We keep hearing the same thing from florists, leather workers and people who make things at home: ordinary scissors fold or stall on cord, thick card, thin plastic and woody stems. I'd like us to make a pair of utility scissors for short, hard cuts. At the very tips they should give at least twice the hand's squeeze, with 20 mm or more of cutting edge. Reckon on 130 N from a strong hand. They live in an apron pocket, so no sharp points, no more than 180 mm long, 95 mm wide and 70 g. They'll meet sap and wet cloths, and should manage 20,000 cuts before they need sharpening.

People use them for hours and flip them over, so either loop has to take a thumb or three fingers: at least 55 mm long and 22 mm at its widest, and kind to the skin under a hard squeeze. Leave at least 4 mm between the loops when shut so they don't nip. They should open to 60 degrees or more, and be easy to spot on a messy bench.

Plan for 100,000 pairs a year, at a factory cost of €2 or less. We're a cutlery maker with a small plastics shop. There's money for two big new tools, not more, and one person on one shift for final assembly, so no patient fitting by hand.

## Design

**What the brief comes down to**

The hard case is a full squeeze with the work deep in the blades. I design for 147 N (15 kgf), 13% above the 130 N asked. One assembler has about 1,700 hours a year, or 61 seconds a pair. Two big tools mean that the two halves must share nearly everything.

**1. Short blades, long handles**

The loops reach 36.5 mm behind their own middle, so a 180 mm tool has 143.5 mm to share between the hand's arm and the blade. A 60 mm blade would leave an 83.5 mm arm and only 1.4 times the squeeze at the tip. Twice the squeeze allows 47.8 mm at most. I choose 35 mm from pivot to tip and 90 mm from pivot to the middle of the loop: 90 / 35 = 2.6 times at the tip, and 6 times at 15 mm from the pivot. Overall length is about 162 mm, and about 26 mm of edge remains.

**2. Steel blades with plastic loops**

Loops blanked in one piece with the blades would save the moulding. But 147 N on 50 mm of a 3 mm steel edge is about 1 N/mm², which hurts within minutes. A handle 9.8 mm thick spreads it over about three times the width. In steel that bulk would weigh seven times as much as in ABS, far past 70 g. So each half is a steel blade with an ABS loop, coloured red to be seen on the bench.

**3. One half, used twice**

The lower half is the upper turned over about the long axis. Each handle is centred on the plane of its blade's inner face, so both handles lie in one plane and their necks can meet. One blanking die and one mould then serve both halves, which uses up the tooling money. The blades differ only in the pivot hole. The equal loops also suit a thumb or fingers either way up.

**4. The shank sets the steel**

The worst section of the shank is at the end of the ground face, 19.5 mm behind the pivot. It is about 6 mm wide and 2.7 mm thick with its outer corners bevelled: 147 × 70.5 / 14.0 mm³ = 740 MPa. Annealed stainless would bend there. Martensitic stainless 420, hardened to about 55 HRC, has a proof stress above 1,300 MPa, so it carries this, holds an edge and stands sap and water. The strip is 3 mm, with 0.3 mm ground off the inner face.

**5. Edges that touch only where they cut**

- The inner face is flat from 6 mm ahead of the pivot to 19.5 mm behind it. The part behind the pivot, the ride, bears the tilting moment of a cut. It ends in an 8 degree ramp, not a step.
- Ahead of the flat, each face curves 0.13 mm toward the other blade at the tip. The closed tips therefore spring 0.26 mm against each other, and the edges press together at the crossing point. I estimate about 15 N, to be tested.
- The edge is ground at 60 degrees, stout enough for stems, behind a wide 32 degree bevel. The outer face tapers toward a rounded nose about 3 mm wide, so there is no point to stab through a pocket.

**6. A pivot that needs no adjusting**

A screw could be retightened, but it needs a thread in a hard blade, a lock and a person to set the drag. A rivet is only pressed in and its tail spread, so cost and labour decide for it.

- The pin is 4.95 mm through both blades. A stepped pin would put its shoulder in the plane of highest shear.
- The upper blade's hole is 5.0 mm and turns with 0.05 mm of play. The lower blade's is 4.88 mm and grips a knurl with 0.07 mm of interference. A 0.3 mm tapered mouth lets the hard hole squeeze the knurl and not shave it.
- With the work at the heel, 8.5 mm from the pivot, the blades push with 147 × 90 / 8.5 = 1,560 N and the pin carries 1,700 N. Over 19.2 mm² that is 89 MPa in shear. Bending is 1,700 × 1.35 / 11.9 = 193 MPa, close to the proof stress of annealed 304, so I rely on the cold work in the wire and test it.
- A light wave washer under the head keeps the blades pressed together as the pivot wears. It is 0.55 mm high when free and sits in 0.45 mm: 0.10 × 400 N/mm = 40 N.

**7. Stopping the stroke with the loops apart**

The necks lie 2.2 mm from the middle line and carry small pads, 5 × 4 mm, that reach it 48.5 mm behind the pivot. With nothing between the blades they take 147 × 90 / 48.5 = 273 N, or 14 MPa. The loops stay 6 to 9 mm apart along their bars, and the necks 2 × 2.2 = 4.4 mm, with a little for moulding errors. At the stop the edges have passed each other by 2.6 mm at the tips. That costs some idle travel, but an error in the moulded pads won't leave the tips uncut.

**8. Holding the plastic on the steel**

A straight tang would nest better in the strip but could work loose. Mine forks: one arm runs into the inner bar to 76 mm behind the pivot, and a hook fills the root of the loop. The handle can neither pull off nor rock. In the neck the tang's inner edge lies 5.3 mm from the middle line, under 5.3 − 2.2 = 3.1 mm of plastic; at 3.5 mm it would have only 1.3 mm. That leaves the steel 5.5 mm wide where it enters the neck and 4.9 mm just inside, where it slants outward: 147 × 45 / 10.5 mm³ = 630 MPa, less than in the shank. The price is scrap; I estimate that only 26% of the strip becomes blade.

The inner bar takes the squeeze, so it is about 8.5 mm wide against 6 mm for the outer rim. Solid, the inner bar would cool slowly and sink. A 2.4 mm groove in the side facing the other loop cores it out behind the tang.

**Making the pieces**

- **Blades:** blank from annealed strip, drill the hole undersize, harden and temper flat, then grind face, hole, taper and bevels. Polish, and grind the edge last. This asks for one thickness, rounded corners and about 3 mm of steel beside the hole.
- **Handles:** injection mould in ABS round the finished blade. The mould parts in the plane of the blade's inner face, with sides that slope away both ways and a side core for the groove. One locating pin fits either pivot hole, and the cutting edge stays outside the mould.
- **Rivet:** cold-head from 304 wire, knurl and tumble.
- **Bought:** wave washer, 5.3 × 8.5 × 0.4 mm, spring stainless.

**Assembly**

1. Mould a handle on each blade.
2. Oil the rides. Lay the upper half on the lower, opened, with a forked 0.05 mm feeler between the blades.
3. Lay the washer on the upper blade.
4. Press the rivet through until the washer is flat.
5. Support the head, spread the tail in an orbital riveter and draw out the feeler. The washer now has its 0.05 mm to give, whatever the blades measure.
6. Check the drag and make a trial cut.

**Check against the brief**

- Length 180 mm, width 95 mm: met, about 162 and 88 mm.
- Mass 70 g: met, about 58 g.
- Twice the squeeze at the tips: met with the hand at the loop's middle, 2.6 times. A hand centred less than 70 mm from the pivot gets less than twice.
- Edge 20 mm: met, about 26 mm.
- Loop 55 × 22 mm: met, about 61 × 25 mm.
- Gap 4 mm: met, 6 to 9 mm along the bars and 4.4 mm between the necks. Necks only 0.4 mm from the middle line would let it fall below 4 mm at the front of the loops. The pads ahead of the loops still have to meet, and skin caught between them would be nipped. That hazard is still open: the stop must be guarded or moved out of the skin's reach before the mould is cut.
- Opening 60 degrees: met; the blades run free to about 150 degrees.
- Squeeze of 130 N: met by the blades at 147 N, with 740 MPa against more than 1,300; rivet bending to be tested. The inner bars see an estimated 20 MPa, also to be tested. If the whole squeeze lands on an outer rim, I estimate 46 MPa in one of 4.5 mm, which leaves ABS no margin. The outer rim is therefore 6 mm, for about 46 × (4.5 / 6)² = 26 MPa, to be tested too. So thick a rim may sink as it cools, which has to be checked before the mould is cut.
- No sharp points, easy to spot: met by the rounded nose and red loops.
- Kind to the skin over hours of use: to be tested.
- 20,000 cuts, sap and water: to be tested.
- Two big tools: met, one blanking die and one mould.
- One person on final assembly: to be timed against the 61 seconds a pair.
- €2: not costed, so not shown; material, grinding, moulding and assembly have to be priced before the tools are ordered. The shared die and mould, the rivet and the single bought part serve it.

Trade-offs I accept: the pivot can't be tightened later. The rivet's head stands 0.25 mm above the handles, so scissors laid on that side rest on it. A pin made undersize adds its error to the 0.05 mm of play. The washer keeps only about 0.04 mm of travel as the tips close. The plastic thins to about 1.4 mm at the tip of the hook.

design.py (build123d, millimetres) builds the pieces and their assembly, and ends with product, the parts list, where each made piece names the folder of its shop programs. Its other words: bodies: what moves as one, the first standing still; joins: how the copies of a body hold; joints: a tree, each at 0 in the pose drawn; holds_by: the pair that keeps a setting, or hand, or load; stops: copies that meet at the end of a range; order: each copy with the way it comes from, and how far; show: about six seconds of the product at work; set: formed after fitting; yearly: how many are made in a year; spec: the ratings, loads, sizes and flows of such a product.

FILE: design.py
"""Short-blade craft scissors, closed. Each half is built with its pivot at the origin and its inner face on z = 0."""
from math import radians, tan

from build123d import *


# Blades
STRIP = 3.0
FACE_STOCK = 0.3  # ground off the inner face
BLADE_T = STRIP - FACE_STOCK
# The set: ahead of the pivot each inner face curves toward the other blade, so that the edges touch only where they cross,
# with about 15 N. The blades are drawn unsprung, the closed tips a little into each other
BOW, BOW_START = 0.13, -6.0
RUNNING_HOLE, FIXED_HOLE = 5.0, 4.88  # in the upper and in the lower blade, both ground
LEAD_IN = 0.3  # the lower hole's mouth tapers from the running hole's size, so that it doesn't shave the rivet
NOSE, HEEL, RIDE_END = -35.0, -8.5, 19.5
RUN_OUT = 8  # degrees, the ramp from the ride up to the unground shank
# Outline as blanked, anticlockwise from the nose: (x, y, corner radius)
BACK = [(NOSE, -1.4, 1.3), (-22, -4, 120), (-8, -5.2, 120), (4.5, -5.8, 4), (11, -0.7, 18), (25, 1.6, 60), (43, 3, 3)]
# The tang ends in the root of the inner bar; its hook keys the neck and stiffens the root of the loop
TANG = [(47.5, 5.3, 3), (54, 5.3, 10), (62, 7, 15), (76, 7, 2), (76, 11.5, 2),
        (55, 11.5, 4), (56, 20, 8), (58.8, 24.6, 1.5), (56.2, 26.2, 1.5), (46, 10, 4)]
SHANK = [(43, 8.5, 5), (17, 6.5, 150), (-4.5, 5.6, 3)]
BIT = [(HEEL + 0.5, 4.3, 2), (NOSE, 1.7, 1.3)]
OUTLINE = BACK + TANG + SHANK + BIT
EDGE = [(HEEL, 3.8, 3), (NOSE - 1, 1.2)]  # the cutting edge, from the heel on past the nose
# Ground bevels: (line with the metal on its left, height on that line, angle). Those of the edge run out in a curve at the heel
BEVELS = [
    ([(NOSE, 8), (NOSE, -8)], 1.6, 4),  # the outer face tapers to the nose
    ([(HEEL, 8), (HEEL - 1, 3.7, 1.5), EDGE[-1]], 0.45, 32),  # wide bevel
    (BACK + TANG[:1], 1.6, 45),  # back, and inner side of the shank
    (SHANK[:-1] + [(HEEL, 5.5)], 2.2, 45),  # outer side of the shank
    ([(-3, 7)] + EDGE, 0.0, 60),  # the edge itself
]

# Handles
HANDLE_T = 9.8
NECK_Y = 2.2  # from the middle line to the neck's inner side, so that the halves stay 4.4 mm apart
# Outlines at the parting: (x, y, how far the flat face is set back there)
RIM = [(57.5, NECK_Y, 3), (60.5, 3, 3.5), (67, 3.5, 3.5), (86, 4.5, 4), (103, 3.5, 4), (112, 3, 4), (119, 4.5, 4),
       (123.5, 10, 3), (126.5, 19.5, 2), (122.7, 32.4, 2), (109.5, 40.4, 2), (88, 44, 2), (70.4, 40.9, 2), (57.9, 30.6, 1.5),
       (48, 18.5, 1), (37.5, 10, 1), (44.5, NECK_Y, 1)]
LOOP = [(59.5, 19.5, 3.5), (63, 27, 3), (73, 35, 2), (88, 38, 1.5), (107, 35, 1.5), (117.5, 29, 1.5), (120.5, 19.5, 1.5),
        (118, 13, 1.5), (111, 11, 1.5), (102, 11.5, 1.5), (87, 13, 1.5), (68, 14, 1.5), (61.5, 15, 3)]
CROWN = [(0, 0), (0.68, 0.3), (1, 1)]  # rounded, drafted sides: (share of the half thickness, share of the set-back)
CORNER_R = 0.6
PAD_X, PAD_L, PAD_H = 48.5, 5.0, 4.0  # closing stop
FIELD_AT, FIELD_D, FIELD_DEPTH = (49.5, 10), 10.0, 0.2  # round field on the neck's outer face
# Behind the tang a groove in its inner side cores out the bar, which is too thick to mould solid
GROOVE_X, GROOVE_Y, GROOVE_L, GROOVE_W, GROOVE_DRAFT = 77.5, 8.0, 50.0, 2.4, 1

# Pivot
# Light wave washer with two waves, 400 N/mm: 40 N as fitted; pressed flat it gives 60 N at 1180 MPa and takes no set
WASHER_D, WASHER_BORE, WASHER_T, WASHER_FREE = 8.5, 5.3, 0.4, 0.55
LIFT = 0.05  # all that the washer can give: the rivet is set over a feeler of this size between the blades
WASHER_ROOM = WASHER_T + LIFT
PIN_D = RUNNING_HOLE - 0.05  # one size through both blades; knurled and tight in the lower one
HEAD_D, HEAD_H, HEAD_FLAT_D, HEAD_RIM_H, HEAD_R = 9.0, 2.0, 6.2, 0.7, 0.2
DIMPLE_D, DIMPLE_DEPTH = 1.4, 0.3
UPSET_D, UPSET_H, UPSET_R = 6.5, 1.2, 1.0  # the tail, set by orbital riveting so that the pin doesn't swell
OPENING = 150  # degrees, until each blade's back runs up on the ramp at the end of the other's ride
HAND_FORCE = 147  # newtons, the strongest squeeze
PIVOT = (0, 0, HANDLE_T / 2)

# The rivet's half section from the lower blade's outer face up: (radius, z, corner radius)
HEAD_Z = BLADE_T + WASHER_ROOM
RIVET_TOP = HEAD_Z + HEAD_H
RIVET_BODY = [(PIN_D / 2, -BLADE_T, 0), (PIN_D / 2, HEAD_Z, HEAD_R), (HEAD_D / 2, HEAD_Z, HEAD_R),
              (HEAD_D / 2, HEAD_Z + HEAD_RIM_H, HEAD_R), (HEAD_FLAT_D / 2, RIVET_TOP, HEAD_R),
              (DIMPLE_D / 2, RIVET_TOP, 0), (0, RIVET_TOP - DIMPLE_DEPTH, 0)]


def rounded_line(points, close=False):
    """Draws a line through (x, y, corner radius) points."""
    corners = points if close else points[1:-1]
    if corners:
        FilletPolyline([p[:2] for p in points], radius=[p[2] for p in corners], close=close)
    else:
        Line(points)


def set_back(rows, share):
    """The points of a closed outline, each moved to its left by a share of its set-back."""
    points = [Vector(x, y) for x, y, _ in rows]
    moved = []
    for i, here in enumerate(points):
        way = (here - points[i - 1]).normalized() + (points[(i + 1) % len(points)] - here).normalized()
        moved.append(here + way.normalized().rotate(Axis.Z, 90) * rows[i][2] * share)
    return moved


def make_blade(hole):
    with BuildPart() as blade:
        with BuildSketch(Plane.XY.offset(-FACE_STOCK)):
            with BuildLine():
                rounded_line(OUTLINE, close=True)
            make_face()
            Circle(hole / 2, mode=Mode.SUBTRACT)
        extrude(amount=STRIP)
        # Inner face: the ramp, the flat ride and pivot face, and the bow
        with BuildSketch(Plane.XZ):
            with BuildLine():
                ride = Line((RIDE_END, 0), (BOW_START, 0))
                bow = TangentArc(ride @ 1, (NOSE, -BOW), tangent=ride % 1)
                Polyline(bow @ 1, (NOSE, -STRIP), (RIDE_END + STRIP / tan(radians(RUN_OUT)), -STRIP), ride @ 0)
            make_face()
        extrude(amount=10, both=True, mode=Mode.SUBTRACT)
        # Each bevel is a wedge swept along its line
        for line, height, angle in BEVELS:
            with BuildLine(Plane.XY.offset(height)):
                rounded_line(line)
            way = Vector(line[1][:2]) - Vector(line[0][:2])
            slope, rise = tan(radians(angle)), STRIP - height
            with BuildSketch(Plane((*line[0][:2], height), x_dir=way.rotate(Axis.Z, 90), z_dir=way)):
                Polygon((-1, -slope), (rise / slope, rise), (-1, rise), align=None)
            sweep(mode=Mode.SUBTRACT)
    return blade.part


def make_upper_blade():
    return make_blade(RUNNING_HOLE)


def make_lower_blade():
    with BuildPart() as blade:
        add(make_blade(FIXED_HOLE))
        with Locations((0, 0, LEAD_IN / 2)):
            Cone(RUNNING_HOLE / 2, FIXED_HOLE / 2, LEAD_IN, mode=Mode.SUBTRACT)
    return blade.part


def groove_core(depth):
    with BuildPart() as core:
        with BuildSketch(Plane.XZ.offset(-GROOVE_Y)), Locations((GROOVE_X + GROOVE_L / 2, 0)):
            SlotOverall(GROOVE_L, GROOVE_W)
        extrude(amount=depth, taper=-GROOVE_DRAFT)
    return core.part


def handle_body():
    with BuildPart() as handle:
        # Neck and loop, from the parting up to the flat face
        for height, share in CROWN:
            with BuildSketch(Plane.XY.offset(height * HANDLE_T / 2)) as level:
                rim = set_back(RIM, share)
                with BuildLine():
                    Spline(rim[:-1])
                    Polyline(rim[-2], rim[-1], rim[0])
                make_face()
                fillet(level.vertices(), CORNER_R)
        loft()
        # Finger opening
        for height, share in CROWN:
            with BuildSketch(Plane.XY.offset(height * HANDLE_T / 2)):
                with BuildLine():
                    Spline(set_back(LOOP, share), periodic=True)
                make_face()
        loft(mode=Mode.SUBTRACT)
        mirror(about=Plane.XY)
        # Stop pad and round field
        with Locations((PAD_X, 0)):
            Box(PAD_L, 2 * NECK_Y, PAD_H, align=(Align.CENTER, Align.MIN, Align.CENTER))
        with Locations((*FIELD_AT, HANDLE_T / 2 - FIELD_DEPTH / 2)):
            Cone(FIELD_D / 2 - FIELD_DEPTH, FIELD_D / 2, FIELD_DEPTH, mode=Mode.SUBTRACT)
    return handle.part


def make_handle():
    with BuildPart() as handle:
        add(handle_body())
        add([groove_core(GROOVE_Y), make_upper_blade()], mode=Mode.SUBTRACT)
    return handle.part


def make_rivet():
    end = -BLADE_T - UPSET_H
    tail = [(0, end, 0), (UPSET_D / 2, end, UPSET_R), (UPSET_D / 2, -BLADE_T, 0)]
    with BuildPart() as rivet:
        with BuildSketch(Plane.XZ):
            with BuildLine():
                rounded_line(tail + RIVET_BODY, close=True)
            make_face()
        revolve(axis=Axis.Z)
    return rivet.part


def make_wave_washer():
    with BuildPart() as washer:
        # The strip's curve as fitted, cut to a ring
        with BuildSketch(Plane.YZ):
            with BuildLine():
                under = ThreePointArc((-WASHER_D / 2, 0), (0, LIFT), (WASHER_D / 2, 0))
                offset(under, WASHER_T, side=Side.LEFT)
            make_face()
        extrude(amount=WASHER_D, both=True)
        Cylinder(WASHER_D / 2, WASHER_D, mode=Mode.INTERSECT)
        Hole(WASHER_BORE / 2)
    return washer.part


if __name__ == "__main__":
    handle = make_handle()
    upper, lower = Location(PIVOT), Location(PIVOT, (180, 0, 0))
    assembly = Compound(children=[
        lower * make_lower_blade(),  # Lower blade-1
        upper * make_upper_blade(),  # Upper blade-1
        lower * handle,  # Handle-1
        upper * handle,  # Handle-2
        upper * Pos(Z=BLADE_T) * make_wave_washer(),  # Wave washer-1
        upper * make_rivet(),  # Rivet-1
    ])

product = {
    "name": "Short-blade craft scissors",
    "yearly": 100000,
    "pieces": {
        "Lower blade": {"folder": "lower_blade", "material": "stainless steel 420", "finish": "polished stainless steel"},
        "Upper blade": {"folder": "upper_blade", "material": "stainless steel 420", "finish": "polished stainless steel"},
        "Handle": {"folder": "handle", "material": "ABS", "finish": "#dc3545 plastic"},
        "Rivet": {"folder": "rivet", "material": "stainless steel 304", "finish": "stainless steel", "set": True},
        "Wave washer": {"bought": f"wave spring washer {WASHER_BORE} x {WASHER_D} x {WASHER_T}, two waves, free height {WASHER_FREE}, 40 N at {WASHER_ROOM:.2f}",
                        "material": "stainless spring steel 301", "finish": "stainless steel"},
    },
    "bodies": {"lower half": ["Lower blade-1", "Handle-1", "Rivet-1", "Wave washer-1"], "upper half": ["Upper blade-1", "Handle-2"]},
    "joins": [["Handle-1", "Lower blade-1", "overmould"], ["Handle-2", "Upper blade-1", "overmould"],
              ["Rivet-1", "Lower blade-1", "press"], ["Rivet-1", "Lower blade-1", "stake"]],
    "joints": [{"name": "open", "type": "hinge", "on": "lower half", "moves": "upper half", "at": PIVOT, "axis": [0, 0, 1],
                "range": [0, OPENING], "holds_by": ["Wave washer-1", "Upper blade-1"]}],
    "stops": [{"joint": "open", "at": 0, "between": ["Handle-2", "Handle-1"]},
              {"joint": "open", "at": OPENING, "between": ["Upper blade-1", "Lower blade-1"]}],
    "order": [
        # Each handle is injection moulded round its tang, not pushed on from behind
        {"put": ["Lower blade-1"]},
        {"put": ["Handle-1"], "from": [1, 0, 0], "travel": 45},
        {"group": "upper half", "steps": [{"put": ["Upper blade-1"]}, {"put": ["Handle-2"], "from": [1, 0, 0], "travel": 45}]},
        {"put": ["@upper half"], "from": [0, 0, 1], "travel": 20},
        {"put": ["Wave washer-1"], "from": [0, 0, 1], "travel": 10},
        {"put": ["Rivet-1"], "from": [0, 0, 1], "travel": 15},
    ],
    "show": [{"move": {"open": 80}, "seconds": 1.5}, {"move": {"open": 0}, "seconds": 1.3},
             *[{"move": {"open": 40}, "seconds": 0.9}, {"move": {"open": 0}, "seconds": 0.7}] * 2],
    "spec": {"size": [161.5, 88, None], "grams": 58,
             "loads": [{"on": "Handle-2", "newtons": HAND_FORCE, "way": [0, -1, 0], "at": [90, 13, HANDLE_T / 2]},
                       {"joint": "open", "newtons": HAND_FORCE}]},
}
